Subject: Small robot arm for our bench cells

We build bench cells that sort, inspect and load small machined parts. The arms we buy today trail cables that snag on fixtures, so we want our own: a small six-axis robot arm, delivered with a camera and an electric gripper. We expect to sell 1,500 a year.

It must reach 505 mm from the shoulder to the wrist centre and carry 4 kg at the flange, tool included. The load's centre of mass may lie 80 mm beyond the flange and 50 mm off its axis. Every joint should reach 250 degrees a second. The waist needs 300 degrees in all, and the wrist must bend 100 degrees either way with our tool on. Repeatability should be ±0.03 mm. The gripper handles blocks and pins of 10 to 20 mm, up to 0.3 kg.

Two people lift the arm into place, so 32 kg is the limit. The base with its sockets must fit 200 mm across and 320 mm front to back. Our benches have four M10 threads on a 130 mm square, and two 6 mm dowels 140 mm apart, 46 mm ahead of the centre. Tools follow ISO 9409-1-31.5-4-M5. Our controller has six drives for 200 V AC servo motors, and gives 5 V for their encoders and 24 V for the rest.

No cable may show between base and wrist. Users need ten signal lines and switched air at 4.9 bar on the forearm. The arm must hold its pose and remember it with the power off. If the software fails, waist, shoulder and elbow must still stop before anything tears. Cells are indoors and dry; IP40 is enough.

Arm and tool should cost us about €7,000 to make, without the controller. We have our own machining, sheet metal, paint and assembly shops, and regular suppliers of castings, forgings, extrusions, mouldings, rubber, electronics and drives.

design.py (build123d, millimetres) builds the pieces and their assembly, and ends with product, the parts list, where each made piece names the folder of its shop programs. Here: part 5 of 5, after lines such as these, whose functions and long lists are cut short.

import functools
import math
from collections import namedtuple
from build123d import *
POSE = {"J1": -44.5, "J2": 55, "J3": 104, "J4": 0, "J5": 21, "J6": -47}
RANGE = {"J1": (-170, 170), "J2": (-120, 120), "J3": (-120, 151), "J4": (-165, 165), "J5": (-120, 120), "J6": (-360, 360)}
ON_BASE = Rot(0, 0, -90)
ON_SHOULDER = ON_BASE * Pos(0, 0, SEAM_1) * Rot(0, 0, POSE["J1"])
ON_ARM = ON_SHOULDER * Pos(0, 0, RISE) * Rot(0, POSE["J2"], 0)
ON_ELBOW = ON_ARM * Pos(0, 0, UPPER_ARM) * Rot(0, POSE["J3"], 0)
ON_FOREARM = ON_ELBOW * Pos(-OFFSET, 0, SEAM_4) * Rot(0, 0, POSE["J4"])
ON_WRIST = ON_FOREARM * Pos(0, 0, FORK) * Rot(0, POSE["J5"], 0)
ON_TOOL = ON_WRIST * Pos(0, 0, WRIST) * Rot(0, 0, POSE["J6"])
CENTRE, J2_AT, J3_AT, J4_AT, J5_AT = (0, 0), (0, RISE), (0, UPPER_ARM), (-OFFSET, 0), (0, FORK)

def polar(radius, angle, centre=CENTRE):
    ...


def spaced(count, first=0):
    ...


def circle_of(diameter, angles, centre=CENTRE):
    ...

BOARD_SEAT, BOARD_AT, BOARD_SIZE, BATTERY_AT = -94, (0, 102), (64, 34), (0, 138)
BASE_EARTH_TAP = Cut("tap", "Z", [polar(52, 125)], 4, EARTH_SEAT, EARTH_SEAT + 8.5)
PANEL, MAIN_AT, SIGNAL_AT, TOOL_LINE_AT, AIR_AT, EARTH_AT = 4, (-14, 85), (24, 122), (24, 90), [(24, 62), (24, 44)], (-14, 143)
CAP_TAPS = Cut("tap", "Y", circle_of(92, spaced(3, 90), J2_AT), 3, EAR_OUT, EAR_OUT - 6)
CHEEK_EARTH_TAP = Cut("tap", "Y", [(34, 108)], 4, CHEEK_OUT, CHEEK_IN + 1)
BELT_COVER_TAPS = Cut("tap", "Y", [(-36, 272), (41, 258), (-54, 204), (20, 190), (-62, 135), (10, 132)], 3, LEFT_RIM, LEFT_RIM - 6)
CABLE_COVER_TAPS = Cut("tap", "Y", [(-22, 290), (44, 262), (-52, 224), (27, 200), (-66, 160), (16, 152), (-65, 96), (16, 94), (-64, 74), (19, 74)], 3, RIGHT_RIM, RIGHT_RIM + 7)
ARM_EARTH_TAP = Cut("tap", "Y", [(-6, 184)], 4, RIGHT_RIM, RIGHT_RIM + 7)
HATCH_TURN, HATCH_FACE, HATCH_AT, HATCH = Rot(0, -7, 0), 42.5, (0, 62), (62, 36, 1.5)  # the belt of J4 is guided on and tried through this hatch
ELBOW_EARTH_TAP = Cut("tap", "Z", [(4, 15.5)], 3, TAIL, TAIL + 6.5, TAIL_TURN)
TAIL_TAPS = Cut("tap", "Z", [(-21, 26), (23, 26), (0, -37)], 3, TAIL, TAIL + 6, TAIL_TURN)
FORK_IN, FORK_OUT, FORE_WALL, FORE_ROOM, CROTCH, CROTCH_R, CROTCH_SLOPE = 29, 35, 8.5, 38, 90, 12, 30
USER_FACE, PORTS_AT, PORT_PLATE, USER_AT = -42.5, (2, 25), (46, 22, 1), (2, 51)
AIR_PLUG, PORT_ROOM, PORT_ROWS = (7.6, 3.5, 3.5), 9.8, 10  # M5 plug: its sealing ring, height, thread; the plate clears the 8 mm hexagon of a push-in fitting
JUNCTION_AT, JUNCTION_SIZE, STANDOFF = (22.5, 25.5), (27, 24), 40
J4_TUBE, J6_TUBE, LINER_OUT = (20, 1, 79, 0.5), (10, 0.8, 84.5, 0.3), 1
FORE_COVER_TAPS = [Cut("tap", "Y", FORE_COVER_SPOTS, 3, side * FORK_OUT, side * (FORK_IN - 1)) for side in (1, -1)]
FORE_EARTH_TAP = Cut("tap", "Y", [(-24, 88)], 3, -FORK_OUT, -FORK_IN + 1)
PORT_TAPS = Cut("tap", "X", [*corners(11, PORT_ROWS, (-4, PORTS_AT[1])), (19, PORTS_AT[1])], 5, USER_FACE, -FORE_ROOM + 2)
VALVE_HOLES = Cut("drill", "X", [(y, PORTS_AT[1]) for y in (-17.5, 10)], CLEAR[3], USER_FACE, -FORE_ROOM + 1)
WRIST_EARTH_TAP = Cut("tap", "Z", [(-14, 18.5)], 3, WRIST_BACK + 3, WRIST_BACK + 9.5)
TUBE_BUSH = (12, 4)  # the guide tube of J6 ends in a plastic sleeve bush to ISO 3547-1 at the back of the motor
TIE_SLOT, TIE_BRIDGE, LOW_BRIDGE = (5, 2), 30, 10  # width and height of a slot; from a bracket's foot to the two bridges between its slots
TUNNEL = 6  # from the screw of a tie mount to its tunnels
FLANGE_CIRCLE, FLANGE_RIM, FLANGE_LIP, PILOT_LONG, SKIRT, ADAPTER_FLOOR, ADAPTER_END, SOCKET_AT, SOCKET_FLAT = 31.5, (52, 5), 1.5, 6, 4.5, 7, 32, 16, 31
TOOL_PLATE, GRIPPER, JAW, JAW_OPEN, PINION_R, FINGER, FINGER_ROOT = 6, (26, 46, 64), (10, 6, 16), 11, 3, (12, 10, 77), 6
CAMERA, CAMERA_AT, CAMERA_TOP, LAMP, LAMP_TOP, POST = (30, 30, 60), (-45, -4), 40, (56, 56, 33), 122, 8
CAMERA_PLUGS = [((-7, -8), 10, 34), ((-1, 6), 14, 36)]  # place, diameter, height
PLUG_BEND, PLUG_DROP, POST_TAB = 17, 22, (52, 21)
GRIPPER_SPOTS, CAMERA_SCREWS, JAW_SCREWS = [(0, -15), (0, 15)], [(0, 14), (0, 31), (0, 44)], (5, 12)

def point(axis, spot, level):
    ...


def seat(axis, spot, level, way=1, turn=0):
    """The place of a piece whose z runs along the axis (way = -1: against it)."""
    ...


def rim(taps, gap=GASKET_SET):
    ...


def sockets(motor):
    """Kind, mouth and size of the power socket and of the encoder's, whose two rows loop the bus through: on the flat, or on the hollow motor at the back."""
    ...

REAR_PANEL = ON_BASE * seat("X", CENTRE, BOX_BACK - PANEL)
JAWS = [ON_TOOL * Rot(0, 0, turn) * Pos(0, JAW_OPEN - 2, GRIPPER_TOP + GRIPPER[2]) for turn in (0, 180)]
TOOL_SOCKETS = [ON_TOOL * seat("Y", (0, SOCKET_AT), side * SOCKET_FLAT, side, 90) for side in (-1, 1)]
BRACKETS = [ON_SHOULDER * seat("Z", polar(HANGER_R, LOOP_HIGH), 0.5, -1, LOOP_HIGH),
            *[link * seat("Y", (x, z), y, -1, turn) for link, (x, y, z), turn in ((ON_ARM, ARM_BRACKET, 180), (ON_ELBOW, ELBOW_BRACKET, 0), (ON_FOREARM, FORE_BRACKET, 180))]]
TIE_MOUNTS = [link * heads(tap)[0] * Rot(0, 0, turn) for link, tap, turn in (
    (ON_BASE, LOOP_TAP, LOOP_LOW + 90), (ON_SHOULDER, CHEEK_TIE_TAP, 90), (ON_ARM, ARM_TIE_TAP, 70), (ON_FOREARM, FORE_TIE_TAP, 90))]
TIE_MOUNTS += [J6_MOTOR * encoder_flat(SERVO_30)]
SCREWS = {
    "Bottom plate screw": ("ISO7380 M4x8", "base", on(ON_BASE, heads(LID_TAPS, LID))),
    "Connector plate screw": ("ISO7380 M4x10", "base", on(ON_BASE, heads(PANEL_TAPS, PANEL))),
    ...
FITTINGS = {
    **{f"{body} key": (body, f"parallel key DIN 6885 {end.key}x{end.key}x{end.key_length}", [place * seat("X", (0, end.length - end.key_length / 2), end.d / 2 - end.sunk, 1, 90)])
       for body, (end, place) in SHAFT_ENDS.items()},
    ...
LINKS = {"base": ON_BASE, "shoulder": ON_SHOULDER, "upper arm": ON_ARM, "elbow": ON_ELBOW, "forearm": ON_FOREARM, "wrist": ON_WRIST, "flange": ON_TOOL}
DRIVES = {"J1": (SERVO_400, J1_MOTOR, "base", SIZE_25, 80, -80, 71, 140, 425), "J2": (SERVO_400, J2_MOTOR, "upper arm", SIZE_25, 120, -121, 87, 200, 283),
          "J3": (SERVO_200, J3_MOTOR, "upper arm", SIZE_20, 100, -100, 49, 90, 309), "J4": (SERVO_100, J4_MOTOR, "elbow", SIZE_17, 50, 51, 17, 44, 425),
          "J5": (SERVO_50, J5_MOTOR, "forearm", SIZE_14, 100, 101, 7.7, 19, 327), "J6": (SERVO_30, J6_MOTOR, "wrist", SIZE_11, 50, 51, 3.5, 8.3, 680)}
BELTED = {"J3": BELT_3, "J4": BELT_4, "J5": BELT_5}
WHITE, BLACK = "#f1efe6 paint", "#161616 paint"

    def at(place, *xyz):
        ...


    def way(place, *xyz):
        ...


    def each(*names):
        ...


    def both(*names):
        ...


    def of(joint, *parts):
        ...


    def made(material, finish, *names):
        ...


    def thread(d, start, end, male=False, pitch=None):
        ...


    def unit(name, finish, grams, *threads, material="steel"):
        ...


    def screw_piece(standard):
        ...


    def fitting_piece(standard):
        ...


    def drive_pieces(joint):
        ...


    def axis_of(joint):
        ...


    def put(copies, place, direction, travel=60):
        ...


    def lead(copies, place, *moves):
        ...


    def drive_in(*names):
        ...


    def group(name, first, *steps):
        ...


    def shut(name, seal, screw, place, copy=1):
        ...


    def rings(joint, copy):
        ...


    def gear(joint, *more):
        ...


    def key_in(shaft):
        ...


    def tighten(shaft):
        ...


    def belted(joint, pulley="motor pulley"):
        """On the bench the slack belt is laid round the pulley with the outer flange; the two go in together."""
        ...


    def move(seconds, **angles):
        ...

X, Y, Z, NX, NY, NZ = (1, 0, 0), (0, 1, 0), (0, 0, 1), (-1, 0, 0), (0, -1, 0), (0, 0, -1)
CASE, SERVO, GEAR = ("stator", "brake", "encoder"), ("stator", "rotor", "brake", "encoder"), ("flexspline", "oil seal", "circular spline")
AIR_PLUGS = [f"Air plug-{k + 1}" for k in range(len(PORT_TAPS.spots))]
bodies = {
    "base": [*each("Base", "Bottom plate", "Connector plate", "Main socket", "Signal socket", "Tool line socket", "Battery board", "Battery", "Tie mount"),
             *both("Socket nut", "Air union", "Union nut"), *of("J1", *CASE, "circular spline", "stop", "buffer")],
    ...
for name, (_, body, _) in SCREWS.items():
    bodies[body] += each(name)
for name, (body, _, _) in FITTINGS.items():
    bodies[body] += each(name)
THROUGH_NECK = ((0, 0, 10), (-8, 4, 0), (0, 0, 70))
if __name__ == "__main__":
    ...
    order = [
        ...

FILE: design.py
        group("elbow", "Elbow housing-1", put("J3 wall plug-1", ON_ARM, Y), put("@J3 gear", ON_ARM, Y), *drive_in("J3 ring screw"), put(both("J3 buffer"), ON_ARM, NY),
              lead(["Harness bracket-3"], ON_ELBOW, (0, -2, 0), (0, 0, 20), (0, -80, 0)), *drive_in("Elbow bracket screw", "Elbow earth screw"),
              put("J4 nut bar-1", ON_ELBOW, (0.8, 0.6, 0), 70), put("@J4 motor", ON_ELBOW, NZ, 140),
              lead(["@J4 belt"], ON_ELBOW, *THROUGH_NECK), lead(["J4 motor washer-1"], ON_ELBOW, *THROUGH_NECK), *drive_in("J4 motor end screw"),
              put("@J4 input", ON_ELBOW, Z, 80), put("@J4 gear", ON_ELBOW, Z), *drive_in("J4 ring screw", "J4 motor screw", "Blanking screw"),
              put("J4 stop lug-1", ON_ELBOW, Z), *drive_in("J4 stop screw"),
              put("Elbow hatch-1", ON_ELBOW * HATCH_TURN, X), *drive_in("Hatch screw")),
        lead(["@elbow"], ON_ARM, (0, -0.5, 0), (0, 0, 130)),
        group("J3 support", "J3 support hub-1", put(rings("Elbow", 1), ON_ARM, Y), put("J3 stop lug-1", ON_ARM, Y), *drive_in("J3 stop screw")),
        put("@J3 support", ON_ARM, NY), *drive_in("J3 support screw"),
        group("J3 shaft", "J3 input shaft-1", put(rings("J3", 1), ON_ARM, NY), put(rings("J3", 2), ON_ARM, Y)),
        group("J3 input", "J3 input housing-1", put("@J3 shaft", ON_ARM, NY), put(["J3 circlip-1", "J3 input O-ring-1"], ON_ARM, NY), put("J3 shaft seal-1", ON_ARM, Y),
              put("J3 wave generator-1", ON_ARM, NY), key_in("J3 input")),
        put("@J3 input", ON_ARM, Y), *drive_in("J3 hub screw"),
        group("J3 motor", of("J3", *SERVO), put("J3 motor plate-1", ON_ARM, Y), *drive_in("J3 motor screw"), key_in("J3 motor")), belted("J3", "pulley"),
        put("@J3 motor", ON_ARM, NY, 140), put("J3 motor pulley-1", ON_ARM, Y), *tighten("J3 motor"), put("@J3 belt", ON_ARM, Y), *tighten("J3 input"), *drive_in("J3 plate screw"),
        group("forearm", "Forearm-1", put("J4 stop pin-1", ON_FOREARM, NZ), put("J4 tube O-ring-1", ON_FOREARM, NZ), put("J4 guide tube-1", ON_FOREARM, NZ), *drive_in("J4 tube screw"), put("J4 liner-1", ON_FOREARM, NZ, 90)),
        put("@forearm", ON_FOREARM, Z, 90), *drive_in("J4 hub screw"),
        put("Harness bracket-4", ON_FOREARM, NY, 80), *drive_in("Forearm bracket screw"), put("Valve block-1", ON_FOREARM, NY, 80),
        put(["Port plate-1", "User socket-1"], ON_FOREARM, NX), *drive_in("Valve screw", "User socket screw"), put(AIR_PLUGS, ON_FOREARM, NX),
        put(both("Standoff"), ON_FOREARM, NY, 90), put(["Junction board-1", "Tie mount-4"], ON_FOREARM, NY), *drive_in("Junction screw", "Forearm tie screw", "Forearm earth screw"),
        group("J5 motor", of("J5", *SERVO), put("J5 motor plate-1", ON_FOREARM, Y), *drive_in("J5 motor screw"), key_in("J5 motor")), belted("J5"),
        put("@J5 motor", ON_FOREARM, Y, 100), put("Throat plate-1", ON_FOREARM, Z, 130), *drive_in("Throat screw"),
        group("wrist", "Wrist housing-1", put(["J5 wall plug-1", *both("J5 buffer")], ON_WRIST, NY), *drive_in("Wrist earth screw")), gear("J5", "wave generator"),
        put("@wrist", ON_FOREARM, Z, 100), put("@J5 gear", ON_FOREARM, Y), *drive_in("J5 ring screw", "J5 hub screw"),
        group("J6 motor", of("J6", *SERVO), put("J6 wave generator-1", ON_WRIST, Z), put("J6 tube seal-1", ON_WRIST, Z), put(["J6 tube bush-1", "J6 motor O-ring-1"], ON_WRIST, NZ, 70),
              put("Tie mount-5", ON_WRIST, X), *drive_in("J6 cam set screw", "Wrist tie screw")),
        put("@J6 motor", ON_WRIST, Z, 100), *drive_in("J6 motor screw"),  # its wires are tied on through the open bearing bore
        group("J5 support", "Support hub-1", put(rings("J5", 1), ON_FOREARM, Y), put("J5 stop lug-1", ON_FOREARM, Y), *drive_in("J5 stop screw")),
        put("@J5 support", ON_FOREARM, NY), *drive_in("Support hub screw"),
        put("J5 input key-1", ON_FOREARM, Y), put("J5 pulley-1", ON_FOREARM, Y), *tighten("J5 input"), put("@J5 belt", ON_FOREARM, Y), *tighten("J5 motor"), *drive_in("J5 plate screw"),
        gear("J6"), put("@J6 gear", ON_WRIST, Z), *drive_in("J6 ring screw"),
        group("flange", "Tool flange-1", put("J6 guide tube-1", ON_TOOL, NZ), put("J6 liner-1", ON_TOOL, NZ, 90), put("Flange pin-1", ON_TOOL, Z)),
        put("@flange", ON_TOOL, Z, 100), *drive_in("J6 hub screw"), put("Flange seal-1", ON_TOOL, Z),
        put("Connector flange-1", ON_TOOL, Z), *drive_in("Flange screw"), put("Flange grommet-1", ON_TOOL, Z), put("Tool socket-1", ON_TOOL, NY), put("Hybrid socket-1", ON_TOOL, Y),
        put(["Battery board-1", "Battery-1"], ON_BASE, NX, 100), *drive_in("Board screw", "Battery screw"),
        group("rear panel", "Connector plate-1", put([*each("Main socket", "Signal socket", "Tool line socket"), *both("Air union")], ON_BASE, NX), *drive_in("Main socket screw", "Earth screw"),
              put(both("Socket nut", "Union nut"), ON_BASE, X)),
        put("@rear panel", ON_BASE, NX), *drive_in("Connector plate screw"), put("Bottom plate-1", ON_BASE, NZ), *drive_in("Bottom plate screw"),
        put("Shoulder cover-1", ON_ARM, NY), *drive_in("Shoulder cover screw"),
        *shut("Shoulder cap", "Shoulder gasket", "Shoulder cap screw", ON_SHOULDER * rim(CAP_TAPS)),
        *shut("Belt cover", "Belt cover gasket", "Belt cover screw", ON_ARM * rim(BELT_COVER_TAPS)),
        *shut("Cable cover", "Cable cover gasket", "Cable cover screw", ON_ARM * rim(CABLE_COVER_TAPS)),
        *shut("Elbow cap", "Elbow gasket", "Elbow cap screw", ON_ELBOW * rim(TAIL_TAPS)),
        *shut("Forearm cover", "Forearm gasket", "Left cover screw", ON_FOREARM * rim(FORE_COVER_TAPS[0])),
        *shut("Forearm cover", "Forearm gasket", "Right cover screw", ON_FOREARM * rim(FORE_COVER_TAPS[1]), 2),
        *[lead(each(name), ON_WRIST, (0, 0, -2), (-90, 0, 0)) for name in ("Wrist gasket", "Wrist cap")],
        put("Wrist cap screw-1", ON_WRIST, NZ, 20), lead(["Wrist cap screw-2"], ON_WRIST, (0, 0, -6.6), (40, 0, 0)),
        group("gripper", each("Gripper", "Gripper rotor") + both("Jaw"), put("Gripper pin-1", ON_TOOL, NZ)),
        group("hand", "Tool plate-1", put(each("Tool pin"), ON_TOOL, Z), put("@gripper", ON_TOOL, Z), *drive_in("Gripper screw"),
              put("Camera post-1", ON_TOOL, Z), *drive_in("Post screw"), put(both("Finger"), ON_TOOL, Z), *drive_in("Left finger screw", "Right finger screw"),
              put("Camera-1", ON_TOOL, Z), *drive_in("Camera screw"), put("Lamp-1", ON_TOOL, Z), *drive_in("Lamp screw")),
        put("@hand", ON_TOOL, Z, 8), *drive_in("Tool plate screw"),
        put("Angled plug-1", ON_TOOL, NY, 20), put("Hybrid plug-1", ON_TOOL, Y, 20),
        lead(each("Trigger plug", "Network plug"), ON_TOOL, (0, 0, -8), (-40, 0, 0)),
    ]
    # ------------------------------------------------------------ wiring
    # The controller fuses each rail and feeds it through the main socket; its stop circuit cuts the drives and lets the brakes close.
    #   200 V three-phase, one servo drive a motor: J1 and J2 2.6 A (peak 7.8), J3 1.5 A, J4 1 A, J5 0.6 A, J6 0.4 A
    #   earth: one trunk, with a welded splice in each link for the lug on its casting and for its motors
    #   24 V for the brakes: a pair for each, so that one axis can be released alone
    #   5 V 0.6 A, sensed at the battery board, and the RS-485 pair: all six encoders, in a chain
    # The battery in the base gives the encoders' turn counters 3.6 V, through a resistor and a diode.
    # Signal socket: ten user lines to the forearm, and 24 V 0.1 A for the four valve coils.
    # Tool line socket: 24 V 0.8 A, the gripper's serial pair, the camera's trigger and network, and the lamp, through the wrist to the flange.
    # All single wires are insulated for 600 V. Each data, trigger and user line runs in a screened twisted pair; the screens are earthed at the controller's end.
    # The arm's harness is tied in the base first, and threaded on as each link is mounted. It ends in plugs in the forearm, where the wrist's begins.
    def end(copy, by, place, spot, out, row=None, **more):
        return {"on": copy, "by": by, "at": at(place, *spot), "out": way(place, *out), **({"row": way(place, *row)} if row else {}), **more}

    def cups(copy, place, depth, spots, **named):
        """The contacts on the back of a panel socket; those of the main socket are crimped"""
        return end(copy, "solder", place, (0, 0, -depth), NZ, pins={str(pin): at(place, *s, -depth) for pin, s in (*enumerate(spots, 1), *named.items())})

    def tie(copy, place, spot, along, **more):
        return {"tie": copy, "at": at(place, *spot), "along": way(place, *along), **more}

    def fork(body, spot, along):
        return {"body": body, "at": at(LINKS[body], *spot), "along": way(LINKS[body], *along)}

    def run(start, length, stop, *legs):
        """Each leg is a link, and points in it."""
        return [start, length, *[at(link, *p) for link, *points in legs for p in points], stop]

    def braided(*via):
        return {"via": run(*via), "cover": "braid"}

    def lug(screw, link, tap, out):
        face = point(tap.axis, tap.spots[0], tap.start)
        return end(f"{screw} earth screw-1", f"ring M{tap.size}", link * tap.frame, face, out, tuple(point(tap.axis, CENTRE, tap.start - tap.end)))

    def splice(body, spot, along):
        return {"by": "splice", **fork(body, spot, along)}

    def strip(body, spot, along):
        return {"by": "strip", **fork(body, spot, along)}

    def couplings(out, other):
        """One half of each plug pair under the right cover of the forearm."""
        return {name: {"by": plug, "body": "forearm", "at": at(ON_FOREARM, *spot), "out": way(ON_FOREARM, *out), "row": way(ON_FOREARM, *X), "mates": f"{other}.{name}"}
                for name, plug, spot in (("motor link", "Nano-Fit 2x4", (-10, -42.5, 54)), ("tool link", "DF11 2x9", (9, -42.5, 58)))}

    def motor_plugs(*joints):
        return {f"{j} {name}": end(f"{j} encoder-1", plug, DRIVES[j][1] * mouth, (0, 0, 0), Z, X)
                for j in joints for name, (plug, mouth, _) in zip(("power", "data"), sockets(DRIVES[j][0]))}

    def wire(net, start, stop, gauge, colour, amps=0):
        return [net, start, stop, f"AWG{gauge} PTFE flex 600 V {colour}", amps]

    def motor_wires(joint, start, stop, first=1):
        """Three phases on pins 1 to 3, and the brake on 5 and 6."""
        amps, gauge = AMPS[joint]
        leads = {0: ("U", gauge, "red", amps), 1: ("V", gauge, "white", amps), 2: ("W", gauge, "black", amps), 4: ("BRAKE+", 26, "yellow", 0.3), 5: ("BRAKE-", 26, "brown", 0.3)}
        return [wire(f"{joint}_{net}", f"{start}.{first + (n if start == 'main' else pin)}", f"{stop}.{pin + 1}", *size) for n, (pin, (net, *size)) in enumerate(leads.items())]

    def screened(start, stop, nets, pins, far_pins, amps=0.02):
        """One twisted pair in a served screen; the last pin is for the screen. The larger contacts at the battery board take a heavier core."""
        section, d = (0.08, 1.5) if {start, stop} & {"bus in", "arm bus"} else (0.05, 1.3)
        return {"kind": f"2x{section} screened twisted-pair robot cable, PTFE", "d": d, "from": start, "to": stop,
                "cores": [[net, str(a), str(b), colour, amps] for net, a, b, colour in zip((*nets, "SCREEN"), pins, far_pins, ("blue", "white", "bare"))]}

    def tool_amps(net):
        return 0.4 if "V" in net else 0.02

    def tool_cable(kind, d, start, stop, nets, first=1, pins=(1, 2, 3, 4)):
        return {"kind": kind, "d": d, "from": start, "to": stop,
                "cores": [[net, str(first + k), str(pins[k]), colour, tool_amps(net)] for k, (net, colour) in enumerate(zip(nets, ("brown", "white", "blue", "black")))]}

    AMPS = {"J1": (2.6, 22), "J2": (2.6, 22), "J3": (1.5, 24), "J4": (1, 26), "J5": (0.6, 26), "J6": (0.4, 26)}  # with the wire's gauge
    BUS = {1: ("+5V", "red"), 2: ("GND", "black"), 5: ("VBAT", "orange")}  # pins 3 and 4 carry the pair, 6 its screen
    # Legs of the bus: from, the pins before its row, to, gauge, encoders fed.
    BUS_LEGS = (("base bus", 0, "J1 data", 26, 1), ("arm bus", 0, "J2 data", 22, 5), ("J2 data", 6, "J3 data", 22, 4), ("J3 data", 6, "J4 data", 22, 3),
                ("J4 data", 6, "junction in", 26, 2), ("J5 bus", 0, "J5 data", 26, 1), ("J6 bus", 0, "J6 data", 26, 1))
    BUS_WIRES = [[wire(net, f"{a}.{row + pin}", f"{b}.{pin}", *((28, colour, 0.001) if net == "VBAT" else (gauge, colour, 0.1 * fed))) for pin, (net, colour) in BUS.items()]
                 for a, row, b, gauge, fed in BUS_LEGS]
    BUS_PAIRS = [screened(a, b, ("SD+", "SD-"), (row + 3, row + 4, row + 6), (3, 4, 6)) for a, row, b, *_ in BUS_LEGS]
    RIGHT_LINES = ("GRIP_24V", "GRIP_A", "GRIP_0V", "GRIP_B", "CAM_24V", "TRIGGER", "CAM_0V", "READY")
    LEFT_LINES = ("TD+", "TD-", "RD+", "RD-", "LAMP_24V", "LAMP_0V")
    TOOL_LINES, TOOL_PAIRS = dict(enumerate(RIGHT_LINES + LEFT_LINES, 1)), ((2, 4, 15), (6, 8, 16), (9, 10, 17), (11, 12, 18))
    TOOL_SUPPLY = {pin: net for pin, net in TOOL_LINES.items() if pin not in sum(TOOL_PAIRS, ())}
    EARTHED = ("base", "shoulder", "arm", "elbow", "forearm")
    arm_harness = {
        "name": "Arm", "after": "Base earth screw-1",
        "ends": {
            "main": cups("Main socket-1", REAR_PANEL * seat("Z", MAIN_AT, 0, -1), 10, [(5 * (k % 6) - 12.5, 8 * (k // 6) - 24) for k in range(37)], PE=(0, 29), PE2=(0, -29)),
            "signal": cups("Signal socket-1", REAR_PANEL * seat("Z", SIGNAL_AT, 0, -1), 12, circle_of(12, spaced(13)) + circle_of(6, spaced(6)) + [CENTRE]),
            "tool lines": cups("Tool line socket-1", REAR_PANEL * seat("Z", TOOL_LINE_AT, 0, -1), 12, circle_of(12, spaced(12)) + circle_of(6, spaced(6)) + [CENTRE]),
            "earth": end("Earth screw-1", "ring M4", REAR_PANEL, (*EARTH_AT, PANEL), X, Z),
            "base earth": lug("Base", ON_BASE, BASE_EARTH_TAP, (-0.8, -0.6, 0)), "base splice": splice("base", (-58, 22, 33), (0.8, 0.6, 0)),
            "shoulder earth": lug("Shoulder", ON_SHOULDER, CHEEK_EARTH_TAP, (-0.6, 0, -0.8)), "shoulder splice": splice("shoulder", (16, -68, 84), (0.6, 0, 0.8)),
            "arm earth": lug("Arm", ON_ARM, ARM_EARTH_TAP, NZ), "arm splice": splice("upper arm", (-8, -56, 155), (0.5, 0, 0.87)),
            "elbow earth": lug("Elbow", ON_ELBOW, ELBOW_EARTH_TAP, NY), "elbow splice": splice("elbow", (6, -14, -39), X),
            "forearm earth": lug("Forearm", ON_FOREARM, FORE_EARTH_TAP, NZ), "forearm splice": splice("forearm", (-25, -34, 58), Z),
            **{f"air {k + 1}": end(f"Air union-{k + 1}", "fitting", REAR_PANEL, (*spot, 14), Z) for k, spot in enumerate(AIR_AT)},
            **{name: {"board": "Battery board-1", "ref": f"J{k + 1}"} for k, name in enumerate(("bus in", "base bus", "arm bus"))},
            **{name: {"board": "Junction board-1", "ref": f"J{k + 1}"} for k, name in enumerate(("junction in", "J5 bus"))},
            **motor_plugs("J1", "J2", "J3", "J4", "J5"), **couplings(NZ, "Wrist"),
            "user": end("User socket-1", "DF11 2x5", ON_FOREARM * seat("X", USER_AT, USER_FACE, -1), (0, 0, -8), NZ, X),
            "user strip": strip("forearm", (-21, -12, 49), (0, 0.95, 0.3)),
            "valves": end("Valve block-1", "JST GH 5", ON_FOREARM, (-22, -20, 30), NY, Z),
            **{f"inlet {k + 1}": end("Valve block-1", "fitting", ON_FOREARM, (-33.5, -24, PORTS_AT[1] + 1 + z), NY) for k, z in enumerate((4.75, -4.75))},
        },
        "holds": {
            "box": fork("base", (-120, 0, 72), (0.5, 0, -1)),
            "window": fork("base", (-92, -4, 56), (1, -0.2, 0)),
            "floor": tie("Tie mount-1", TIE_MOUNTS[0], (TUNNEL, 0, 11), X),
            "hanger": tie("Harness bracket-1", BRACKETS[0], (7.5, 0, TIE_BRIDGE), Y, after="Hanger screw-1"),
            "cheek": tie("Tie mount-2", TIE_MOUNTS[1], (-TUNNEL, 0, 11), X, after="Cheek tie screw-1"),
            "barrel": tie("Harness bracket-2", BRACKETS[1], (-6, 0, TIE_BRIDGE), NZ, after="Cheek tie screw-1"),
            "arm": fork("upper arm", (-6, -20, 68), (-0.75, -0.25, 0.6)),
            "ear": tie("Tie mount-3", TIE_MOUNTS[2], (-TUNNEL, 0, 10.5), X, after="J3 plate screw-1"),
            "elbow": tie("Harness bracket-3", BRACKETS[2], (-5.5, 0, TIE_BRIDGE), Y, after="J3 plate screw-1"),
            "tail": tie("Harness bracket-3", BRACKETS[2], (6.5, 0, LOW_BRIDGE), Y, after="J3 plate screw-1"),
            "forearm": tie("Harness bracket-4", BRACKETS[3], (-4.5, 0, TIE_BRIDGE), Y, after="Forearm bracket screw-1"),
        },
        "runs": [
            # Long enough to tip the connector plate down for a change of battery.
            run("main", 100, "box", (ON_BASE, (-130, -28, 96), (-135, -14, 112))), run("signal", 135, "box", (ON_BASE, (-128, 30, 138), (-122, 34, 110))),
            run("tool lines", 110, "box", (ON_BASE, (-128, 34, 92), (-132, 22, 110))), run("earth", 148, "box", (ON_BASE, (-145, 8, 144), (-124, -24, 140), (-128, -4, 118))),
            run("bus in", 27, "box"), run("base bus", 37, "box"), run("arm bus", 41, "box"), run("box", 36, "window"),
            run("window", 55, "base splice", (ON_BASE, (-78, 0, 49), (-72, 10, 37))), run("base splice", 25, "base earth"),
            run("air 1", 105, "window", (ON_BASE, (-122, 34, 66), (-112, 20, 50))), run("air 2", 100, "window", (ON_BASE, (-124, 26, 34), (-122, 0, 38))),
            run("window", 90, "J1 power", (ON_BASE, (-66, 6, 35), (-44, 7, 34), (-36, 7, 46))), run("window", 95, "J1 data", (ON_BASE, (-66, -6, 35), (-44, -7, 34), (-32, -7, 46))),
            run("window", 120, "floor", (ON_BASE, *[(*polar(64, a), 57) for a in (200, 220, 240)])),
            braided("floor", 480, "hanger", (ON_BASE, *[(*polar(69, a), z) for a, z in ((290, 57), (325, 57), (360, 57), (400, 58), (426, 72), (438, 104), (426, 136), (400, 150), (360, 151), (325, 151), (290, 151))])),
            braided("hanger", 112, "cheek", (ON_SHOULDER, (13, -65, -19), (3, -69, 5), (0, -70, 40))),
            run("cheek", 32, "shoulder splice"), run("shoulder splice", 21, "shoulder earth"),
            braided("cheek", 170, "barrel", (ON_SHOULDER, (-6, -73, 110), (-12, -75, 150), (2, -76, 180), (28, -72, 182))),
            run("barrel", 53, "arm", (ON_ARM, (13, -28, 45), (8, -20, 56))),

            run("arm", 110, "J2 power", (ON_ARM, (22, -15, 48), (38, -30, 22), (37, -48, 9))), run("arm", 130, "J2 data", (ON_ARM, (24, -12, 46), (41, -28, 14), (36, -50, -6))),
            run("arm", 43, "J3 power"), run("arm", 45, "J3 data"),
            run("arm", 120, "ear", (ON_ARM, (-38, -30, 83), (-53, -41, 103), (-55, -56, 124))),
            run("ear", 75, "arm splice", (ON_ARM, (-46, -58, 130), (-30, -56, 130), (-17, -56, 141))), run("arm splice", 20, "arm earth"),
            braided("ear", 204, "elbow", (ON_ARM, (-22, -68, 198), (3, -66, 235), (10, -48, 257)), (ON_ELBOW, (-18, -26, -5))),
            run("elbow", 45, "J4 power", (ON_ELBOW, (-17, -16, -39), (-9, -10, -36), (-6, -6, -28))), run("elbow", 65, "J4 data", (ON_ELBOW, (-18, -24, -40), (-10, -27, -38), (-7, -22, -29))),
            run("elbow", 40, "elbow splice", (ON_ELBOW, (-16, -19, -42), (-5, -15, -41))), run("elbow splice", 28, "elbow earth", (ON_ELBOW, (21, -8, -41))),
            # The wires twist through J4 loose and straight. The hoses bear less twist: they pass both ties, and take a loop under the elbow's cap.
            run("elbow", 44, "tail", (ON_ELBOW, (-19, -15, -42), (-13, -4, -42))), run("tail", 176, "forearm", (ON_ELBOW, (-14, -2, 10), (-8, 0, 50), (-7, 1, 90), (-9, 0, 124))),
            *[run("elbow", length, f"inlet {k + 1}",
                  (ON_ELBOW, (-10, -24 - s, -46), (14, -28 - s, -46), (31 + s, -20, -39), (31 + s, -4, -41), (19, 3 + s, -49), (0, 4 + s, -51), (-18, 4 + s, -43),
                   (-28, 3 + s, -20), (-25, s, 8), (-18, s, 32), (-15.5, s, 50), (-14 - s, s - 4.5, 124)),
                  (ON_FOREARM, (-5 - s, -11, 21 + s), (-5, -28, 25 + 2 * s), (-18, -44, 26 + 3 * s))) for k, (length, s) in enumerate(((412, 1.7), (405, -1.7)))],
            run("forearm", 55, "valves", (ON_FOREARM, (-5, -8, 35), (-10, -24, 34), (-17, -31, 32))),
            run("forearm", 60, "user strip", (ON_FOREARM, (-4, -9, 36), (-9, -22, 38), (-18, -24, 44))), run("user strip", 20, "user"),
            run("forearm", 65, "junction in", (ON_FOREARM, (1, -9, 35), (3, -24, 28), (10, -32, 20))), run("forearm", 65, "J5 bus", (ON_FOREARM, (1, -9, 36), (3, -24, 33), (10, -32, 28))),
            run("forearm", 80, "J5 data", (ON_FOREARM, (0, -9, 36), (8, -33, 36), (22, -36, 42), (24, -30, 49))), run("forearm", 100, "J5 power", (ON_FOREARM, (0, -9, 36), (8, -35, 36), (26, -38, 48), (27, -31, 61))),
            run("forearm", 70, "forearm splice", (ON_FOREARM, (-3, -9, 36), (-9, -26, 37), (-22, -34, 42))), run("forearm splice", 20, "forearm earth"),
            run("forearm", 60, "motor link", (ON_FOREARM, (-2, -9, 36), (-6, -30, 33))), run("forearm", 65, "tool link", (ON_FOREARM, (-1, -9, 36), (4, -32, 35))),
        ],
        "wires": [
            *[w for k, j in enumerate(AMPS) for w in motor_wires(j, "main", "motor link" if j == "J6" else f"{j} power", 5 * k + 1)],
            *[wire("PE", a, b, gauge, "green-yellow") for a, b, gauge in (
                ("main.PE", "earth.1", 18), ("main.PE2", "base splice.1", 18), ("forearm splice.1", "motor link.4", 26), ("forearm splice.1", "motor link.8", 20),
                *[(f"{a} splice.1", f"{b} splice.1", 20 if b == "forearm" else 18) for a, b in zip(EARTHED, EARTHED[1:])],
                *[(f"{link} splice.1", f"{link} earth.1", 18) for link in EARTHED],
                *[(f"{link} splice.1", f"{j} power.4", AMPS[j][1]) for j, link in zip(AMPS, ("base", "arm", "arm", "elbow", "forearm"))])],
            *[wire(BUS[pin][0], f"main.{first + pin}", f"bus in.{row + pin}", gauge, BUS[pin][1], amps) for first, row, gauge, amps in ((30, 0, 22, 0.6), (35, 5, 26, 0.001)) for pin in (1, 2)],
            *[w for leg in BUS_WIRES[:-1] for w in leg],
            *[wire(f"USER{k}", f"user strip.{k}", f"user.{k}", 30, "white", 0.2) for k in range(1, 11)],
            *[wire(net, f"signal.{11 + k}", f"valves.{k + 1}", 28, "pink", 0.04) for k, net in enumerate(("VALVE_24V", "VALVE_1A", "VALVE_1B", "VALVE_2A", "VALVE_2B"))],
            *[wire(net, f"tool lines.{pin}", f"tool link.{pin}", 28, "white", tool_amps(net)) for pin, net in TOOL_SUPPLY.items()],
        ],
        "cables": [*[{"kind": "PU hose 3x2", "d": 3, "from": f"air {k}", "to": f"inlet {k}"} for k in (1, 2)],
                   screened("main", "bus in", ("SD+", "SD-"), (33, 34, 35), (3, 4, 5)), *BUS_PAIRS[:-1],
                   *[screened("signal", "user strip", (f"USER{a}", f"USER{a + 1}"), (a, a + 1, 16 + k), (a, a + 1, 16 + k), 0.2) for k, a in enumerate(range(1, 11, 2))],
                   *[screened("tool lines", "tool link", [TOOL_LINES[pin] for pin in pins[:-1]], pins, pins) for pins in TOOL_PAIRS]],
    }
    # The pairs keep their screens until the phases of J6 have left the bundle. No jacket bears the twist of J6, so they go on twisted, through its steel tube.
    wrist_harness = {
        "name": "Wrist", "after": "Wrist earth screw-1",
        "ends": {
            **couplings(Z, "Arm"), **motor_plugs("J6"), "J6 bus": {"board": "Junction board-1", "ref": "J3"}, "wrist earth": lug("Wrist", ON_WRIST, WRIST_EARTH_TAP, X),
            "strip": strip("wrist", (14.5, 4, -24), (-0.2, 0, -1)),
            **{name: end(copy, f"JST SH {len(nets) + 1}", place, (0, 0, -8), NZ, Y, fitted_in_place=True)
               for name, copy, nets, place in zip(("right socket", "left socket"), each("Tool socket", "Hybrid socket"), (RIGHT_LINES, LEFT_LINES), TOOL_SOCKETS)},
        },
        "holds": {
            "fork": tie("Tie mount-4", TIE_MOUNTS[3], (-TUNNEL, 0, 8), X, after="Support hub screw-1"),
            "wrist": tie("Tie mount-5", TIE_MOUNTS[4], (-TUNNEL, 0, 8), X, after="J6 motor screw-1"),
            "flange": {"by": "Flange grommet-1", "at": at(ON_TOOL, 0, 0, ADAPTER_FLOOR / 2), "along": way(ON_TOOL, *Z), "after": "Flange grommet-1"},
        },
        "runs": [
            run("motor link", 37, "fork"), run("tool link", 24, "fork"), run("J6 bus", 75, "fork", (ON_FOREARM, (17, -34, 35), (22, -43, 52), (19, -43, 68))),
            run("fork", 110, "wrist", (ON_FOREARM, (6, -44, 114), (0, -40, 131), (5, -28, 132)), (ON_WRIST, (14, -16, -9))),
            run("wrist", 75, "J6 power", (ON_WRIST, (23, 2, -12), (28, -4, -15), (20, -12, -19), (10, -13, -27), (3, -11, -32))),
            run("wrist", 55, "J6 data", (ON_WRIST, (18, 9, -14), (13, 13, -25), (6, 12, -35), (0, 10, -31))), run("wrist", 50, "wrist earth", (ON_WRIST, (14, 14, -18), (6, 16, -27))),
            run("wrist", 19, "strip", (ON_WRIST, (17, 2, -15))), {"via": run("strip", 126, "flange", (ON_WRIST, (11, 3, -32), (4, 1, -33), (0, 0, -25), (0, 0, 20), (0, 0, 64))), "cover": "twisted"},
            run("flange", 28, "right socket"), run("flange", 28, "left socket"),
        ],
        "wires": [
            *motor_wires("J6", "motor link", "J6 power"), *BUS_WIRES[-1],
            wire("PE", "motor link.4", "J6 power.4", 26, "green-yellow"), wire("PE", "motor link.8", "wrist earth.1", 20, "green-yellow"),
            *[wire(net, f"{'tool link' if first + k in TOOL_SUPPLY else 'strip'}.{first + k}", f"{side} socket.{k + 1}", 28 if first + k in TOOL_SUPPLY else 30, "white", tool_amps(net))
              for side, first, nets in (("right", 1, RIGHT_LINES), ("left", 9, LEFT_LINES)) for k, net in enumerate(nets)],
            wire("SCREEN", "strip.15", "right socket.9", 28, "grey"), wire("SCREEN", "strip.17", "left socket.7", 28, "grey"),  # to the sockets' shells
        ],
        "cables": [BUS_PAIRS[-1], *[screened("tool link", "strip", [TOOL_LINES[pin] for pin in pins[:-1]], pins, pins) for pins in TOOL_PAIRS]],
    }
    battery_lead = {
        "name": "Battery lead", "after": "Battery screw-1",
        "ends": {"cells": end("Battery-1", "lead", ON_BASE, (BOARD_SEAT - 4, 21, BATTERY_AT[1] - 15.5), NZ, Y, pitch=2), "backup": {"board": "Battery board-1", "ref": "J4"}},
        "runs": [run("cells", 37, "backup", (ON_BASE, (-106, 19, 117), (-114, 12, 114)))],
        "wires": [["CELL", "cells.1", "backup.1", "AWG26 red", 0.001], ["GND", "cells.2", "backup.2", "AWG26 black", 0.001]],
    }
    plug_ends = [end(socket, "M12 8", place, (PLUG_DROP, 0, 3 + PLUG_BEND), X, drawn=plug, keyed=f"{code}-coded")
                 for socket, plug, code, place in zip(each("Tool socket", "Hybrid socket"), each("Angled plug", "Hybrid plug"), "AY", TOOL_SOCKETS)]
    camera_ends = [end("Camera-1", by, ON_TOOL * Pos(*CAMERA_AT), (*spot, CAMERA_TOP - height), NZ, drawn=plug)
                   for (spot, _, height), by, plug in zip(CAMERA_PLUGS, ("M8 4", "M12 4"), each("Trigger plug", "Network plug"))]
    right_lead = {
        "name": "Right tool lead",
        "ends": {"right plug": plug_ends[0], "trigger": camera_ends[0], "gripper": end("Gripper-1", "lead", ON_TOOL, (6, -GRIPPER[1] / 2, 82), (0, -0.5, 0.87))},
        "holds": {"post": tie("Camera post-1", ON_TOOL, (-27.6, 17, 68), (0, 0.5, -0.87)), "body": tie("Gripper-1", ON_TOOL, (-11, -26, 82), (-0.55, 0.1, 0.83))},
        "runs": [run("right plug", 56, "body"), run("body", 144, "gripper", (ON_TOOL, (-24, -24, 101), (-23, -30, 124), (-3, -41, 127), (9, -39, 105))),
                 run("right plug", 110, "post", (ON_TOOL, (-10, -44, 62), (-21, -22, 82), (-23, 2, 82))),
                 run("post", 165, "trigger", (ON_TOOL, (-30, 50, 48), (-42, 42, 8), (-50, 12, -17)))],
        "cables": [tool_cable("4x0.14 black robot cable", 5.5, "right plug", "gripper", RIGHT_LINES[:4]),
                   tool_cable("4x0.14 yellow robot cable", 4.5, "right plug", "trigger", RIGHT_LINES[4:], 5)],
    }
    left_lead = {
        "name": "Left tool lead",
        "ends": {"left plug": plug_ends[1], "network": camera_ends[1], "lamp": end("Lamp-1", "lead", ON_TOOL, (-67, -22, LAMP_TOP), (0, 0.5, -0.87))},
        "holds": {"camera": tie("Camera-1", ON_TOOL, (-62.3, 8, 62), Z)},
        "runs": [run("left plug", 160, "network", (ON_TOOL, (-14, 58, 56), (-32, 54, 36), (-40, 40, -2), (-45, 20, -16))),
                 run("left plug", 150, "camera", (ON_TOOL, (-12, 44, 56), (-30, 38, 44), (-44, 32, 18), (-60, 16, 24))),
                 run("camera", 72, "lamp", (ON_TOOL, (-64, 3, 88)))],
        "cables": [tool_cable("4x0.14 green twisted-pair robot cable", 4.5, "left plug", "network", LEFT_LINES[:4], pins=(1, 3, 2, 4)),
                   tool_cable("2x0.25 yellow robot cable", 4.5, "left plug", "lamp", LEFT_LINES[4:], 5)],
    }

    gripper_name = "servo gripper, 24 V 8 W motor with rack and pinion, 40 N, stroke 20"
    product = {
        "name": "Six-axis robot arm, 4 kg, 505 mm reach",
        "yearly": 1500,
        "pieces": {
            **made("aluminium A356", WHITE, "Base", "Shoulder", "Upper arm", "Elbow housing", "Forearm"),  # all six castings are A356-T6
            **made("aluminium A356", BLACK, "Wrist housing"),
            **made("PC-ABS V0", WHITE, "Shoulder cap", "Shoulder cover", "Belt cover", "Cable cover", "Elbow cap", "Forearm cover"),
            **made("PC-ABS V0", BLACK, "Wrist cap"),
            **made("foam", "grey rubber", "Shoulder gasket", "Belt cover gasket", "Cable cover gasket", "Elbow gasket", "Forearm gasket", "Wrist gasket"),
            **made("mild steel S235", WHITE, "Cheek", "Connector plate"),
            **made("steel DC01", WHITE, "Elbow hatch"),
            **made("structural steel S355", "zinc steel", "J1 stop", "J2 stop lug", "J3 stop lug", "J4 stop lug", "J5 stop lug"),
            **made("TPU", "black plastic", "J1 buffer", "J2 buffer", "J3 buffer", "J5 buffer"),
            **made("steel DC01", "#b4b6b4 paint", "Throat plate"),
            **made("steel DC01", "zinc steel", "Bottom plate", "Harness bracket"),
            **made("mild steel S235", "zinc steel", "J3 motor plate", "J4 nut bar", "J5 motor plate"),
            **made("stainless steel 304", "stainless steel", "Port plate"),
            **made("stainless steel 304", "chrome", "J6 guide tube"),
            **made("aluminium 6061-T6", "aluminium", "J3 wall plug", "J5 wall plug"),
            **made("steel C45", "blackened steel", "J2 motor flange", "J3 input shaft", "J4 input shaft", "J3 input housing", "J4 input housing", "J3 support hub", "Support hub", "J4 guide tube"),
            **made("steel C45", "nickel", "Tool flange"),
            **made("aluminium 6061-T6", "black anodised", "Connector flange", "Tool plate", "Camera post", "Finger"),
            **made("FR4", "green plastic", "Battery board", "Junction board"),
            **{name: piece for joint in DRIVES for name, piece in drive_pieces(joint).items()},
            **{f"{joint} bearing {side} ring": {"bought": f"BEARING {number}"} for joint, number in (("J3", 6800), ("J4", 6805)) for side in ("inner", "outer")},
            **{f"J5 bearing {side} ring": unit("sealed ball bearing 6808, 40 x 52 x 7", "steel", grams) for side, grams in (("inner", 12), ("outer", 21))},
            **{f"Elbow bearing {side} ring": unit("sealed ball bearing 6810, 50 x 65 x 7", "steel", grams) for side, grams in (("inner", 19), ("outer", 33))},
            **{f"{joint} liner": unit(f"PTFE sleeving {d - 2 * (wall + lining):g} x {lining:g}, cut to length", "white plastic", grams, material="PTFE")
               for joint, (d, wall, _, lining), grams in (("J4", J4_TUBE, 4.8), ("J6", J6_TUBE, 1.4))},
            "Flange grommet": unit("slit strain relief grommet for an 18 mm hole and a 4 mm cable", "grey rubber", 2, material="rubber NBR"),
            "J6 tube bush": unit("plastic plain bush {} x {} x {}".format(J6_TUBE[0], *TUBE_BUSH), "grey plastic", 0.2, material="PA6"),
            "Main socket": unit("heavy-duty connector size 10 B, bulkhead housing, 42 crimp pins and earth, 250 V 10 A", "dark grey paint", 210, material="aluminium"),
            **{name: unit(f"circular panel socket, {pins}, M20 x 1", "nickel", 35, thread(20, (0, 0, 0), (0, 0, -12), True, 1), material="brass")
               for name, pins in (("Signal socket", "20 pins, key N"), ("Tool line socket", "19 pins, key W"))},
            "Socket nut": unit("lock nut M20 x 1", "nickel", 6, thread(20, (0, 0, 0), (0, 0, 4), pitch=1), material="brass"),
            "Air union": unit("push-in bulkhead union for 4 mm hose outside and 3 mm inside, M12 x 1, 10 bar", "nickel", 14, thread(12, (0, 0, 0), (0, 0, -14), True), material="brass"),
            "Union nut": unit("lock nut M12 x 1", "nickel", 2, thread(12, (0, 0, 0), (0, 0, 4)), material="brass"),
            "Battery": unit("encoder backup battery 3.6 V, two primary ER14505 cells in a holder, with protection diodes and lead", "blue plastic", 48, material="ABS"),
            "Tie mount": unit("screw-on cable tie mount M3, PA66", "white plastic", 1, material="PA6"),
            "Standoff": unit("hexagon spacer M3 x 40, male and female", "brass", 8, thread(3, (0, 0, 0), (0, 0, -5), True), thread(3, (0, 0, STANDOFF), (0, 0, STANDOFF - 7)), material="brass"),
            "Valve block": unit("manifold with two 5/2 double-solenoid valves 24 V 0.4 W, 7 bar, with port seals", "aluminium", 45,
                                *[thread(3, (*s, 0), (*s, 7)) for s in VALVE_HOLES.spots], material="aluminium"),
            "Air plug": unit("pneumatic blanking plug M5 with captive sealing ring, 10 bar", "nickel", 1.6, thread(5, (0, 0, 0), (0, 0, -AIR_PLUG[2]), True), material="brass"),
            "User socket": unit("square-flange circular socket, 10 pins, with dust cap and a header on its back", "#5a6268 paint", 16, material="zinc"),
            **{name: unit(f"M12 panel socket, 8 pins, {code}-coded, with a header on its back", "nickel", 12, thread(12, (0, 0, 0), (0, 0, -8), True), thread(12, (0, 0, 3), (0, 0, 12), True), material="brass")
               for name, code in (("Tool socket", "A"), ("Hybrid socket", "Y"))},
            **{name: unit(f"M12 angled plug for two cables, 8 pins, {code}-coded", "black plastic", 22, thread(12, (0, 0, 0), (0, 0, 9)), material="PA6")
               for name, code in (("Angled plug", "A"), ("Hybrid plug", "Y"))},
            "Gripper": unit(gripper_name, BLACK, 160, *[thread(4, (*s, 0), (*s, 8)) for s in GRIPPER_SPOTS], material="aluminium"),
            "Gripper rotor": unit(gripper_name, "steel", 35),
            "Jaw": unit(gripper_name, "blackened steel", 12, *[thread(3, (0, JAW[1], z), (0, 0, z)) for z in JAW_SCREWS]),
            "Camera": unit("smart camera 30 x 30 x 60, 24 V 6 W, with C-mount lens", BLACK, 160, *[thread(5, (x, CAMERA[1] / 2, z), (x, CAMERA[1] / 2 - 9, z)) for x, z in CAMERA_SCREWS],
                           *[thread(d - 2, (*s, 0), (*s, -6), True, 1) for s, d, _ in CAMERA_PLUGS], material="zinc"),
            "Trigger plug": unit("M8 moulded plug, 4 pins", "#d9a900 plastic", 6, thread(8, (0, 0, 0), (0, 0, 6), pitch=1), material="PA6"),
            "Network plug": unit("M12 moulded plug, 4 pins", "black plastic", 12, thread(12, (0, 0, 0), (0, 0, 6)), material="PA6"),
            "Lamp": unit("square LED ring light 24 V 3 W, with lead", BLACK, 95, material="aluminium"),
            **{name: screw_piece(standard) for name, (standard, _, _) in SCREWS.items()},
            **{name: fitting_piece(standard) for name, (_, standard, _) in FITTINGS.items()},
        },
        "bodies": bodies,
        "joins": [
            *[[*of(j, "wave generator", "input shaft"), "press"] for j in ("J3", "J4")],
            *[[*each(*pair), "glue"] for pair in (("J6 guide tube", "Tool flange"), ("J6 wave generator", "J6 rotor"), ("J1 buffer", "J1 stop"))],
            *[[copy, f"{link}-1", "glue"] for j, link in (("J2", "Upper arm"), ("J3", "Elbow housing"), ("J5", "Wrist housing")) for copy in both(f"{j} buffer")],
            *[[copy, f"{j} input shaft-1", "press"] for j in ("J3", "J4") for copy in both(f"{j} bearing inner ring")],
            *[[*of(j, part, "input housing"), how] for j in ("J3", "J4") for part, how in (("shaft seal", "press"), ("circlip", "snap"))],
            *[[*of(j, *pair), "press"] for j in ("J4", "J6") for pair in (("tube seal", "wave generator"), ("liner", "guide tube"))],
            *[[copy, f"{holder}-1", "press"] for name, holder in (
                ("Elbow bearing inner ring", "J3 support hub"), ("J5 bearing inner ring", "Support hub"), ("Flange seal", "Wrist housing"), ("J6 tube bush", "J6 encoder"),
                ("J3 wall plug", "Elbow housing"), ("J5 wall plug", "Wrist housing"), ("Flange grommet", "Connector flange"),
                ("Cheek pin", "Shoulder"), ("J4 stop pin", "Forearm"), ("Flange pin", "Tool flange"), ("Tool pin", "Tool plate"), ("Gripper pin", "Gripper")) for copy in each(name)],
        ],
        "joints": [
            *[{"name": j, "type": "hinge", "on": a, "moves": b, **axis_of(j), "range": [end - POSE[j] for end in RANGE[j]]} for j, a, b in zip(DRIVES, LINKS, list(LINKS)[1:])],
            *[{"name": f"{j} motor", "type": "hinge", "on": link, "moves": f"{j} motor", **axis_of(j), "at": at(place, 0, 0, 0)} for j, (_, place, link, *_) in DRIVES.items()],
            *[{"name": f"{j} input", "type": "hinge", "on": DRIVES[j][2], "moves": f"{j} input", **axis_of(j)} for j in BELTED],
            *[{"name": name, "type": "slide", "on": "flange", "moves": body, "at": at(place, 0, 0, 0), "axis": way(place, *Y), "range": [-8, 2]}
              for name, body, place in zip(("grip", "other jaw"), ("left jaw", "right jaw"), JAWS)],
            {"name": "gripper motor", "type": "hinge", "on": "flange", "moves": "gripper motor", **axis_of("J6")},
        ],
        "couples": [
            *[{"follows": f"{j} input" if j in BELTED else f"{j} motor", "drive": j, "ratio": d[5], "unit": True,
               "between": of(j, "wave generator", "flexspline" if d[5] < 0 else "circular spline")} for j, d in DRIVES.items()],
            *[{"follows": f"{j} motor", "drive": f"{j} input", "between": of(j, "motor pulley", "pulley"), "belt": f"{j} belt-1"} for j in BELTED],
            {"follows": "gripper motor", "drive": "grip", "ratio": math.degrees(1 / PINION_R), "between": ["Gripper rotor-1", "Jaw-1"], "unit": True},
            {"follows": "other jaw", "drive": "gripper motor", "ratio": math.radians(PINION_R), "between": ["Jaw-2", "Gripper rotor-1"], "unit": True},
        ],
        "drives": [*[{"joint": j, "by": of(j, "stator", "rotor"), "rated": d[6], "peak": d[7], "speed": d[8], "brake": True} for j, d in DRIVES.items()],
                   {"joint": "grip", "by": each("Gripper", "Gripper rotor"), "rated": 40, "peak": 40, "speed": 60}],
        "tools": [{"on": "Tool flange-1", "at": at(ON_TOOL, 0, 0, 0), "payload_kg": 4}],
        "harnesses": [arm_harness, wrist_harness, battery_lead, right_lead, left_lead],
        "order": order,
        "show": [
            move(1, J1=0, J2=30, J3=90, J5=60, J6=0, grip=2), move(0.6, J2=41, J3=94, J5=45), move(0.3, grip=-3),
            move(1.1, J1=-20, J2=-10, J3=80, J4=90, J5=-40, J6=180), move(1.1, J1=60, J2=30, J3=90, J4=0, J5=60, J6=60),
            move(0.6, J2=41, J3=94, J5=45), move(0.3, grip=0), move(0.4, J2=30, J3=90, J5=60), move(1, **POSE)],
        "stands": False, "mounted": ["Base-1"],
        "spec": {"grams": 28000,
                 "volts": 200, "mates": [["Tool flange-1", "PCD 31.5"]],
                 "flows": [{"of": "air", "bar": 4.9, "in": at(REAR_PANEL, *union, -6), "out": at(ON_FOREARM, -FORE_ROOM - 0.5, *PORT_TAPS.spots[port]), "bore": 2}
                           for union, port in zip(AIR_AT, (0, 4))]},
    }
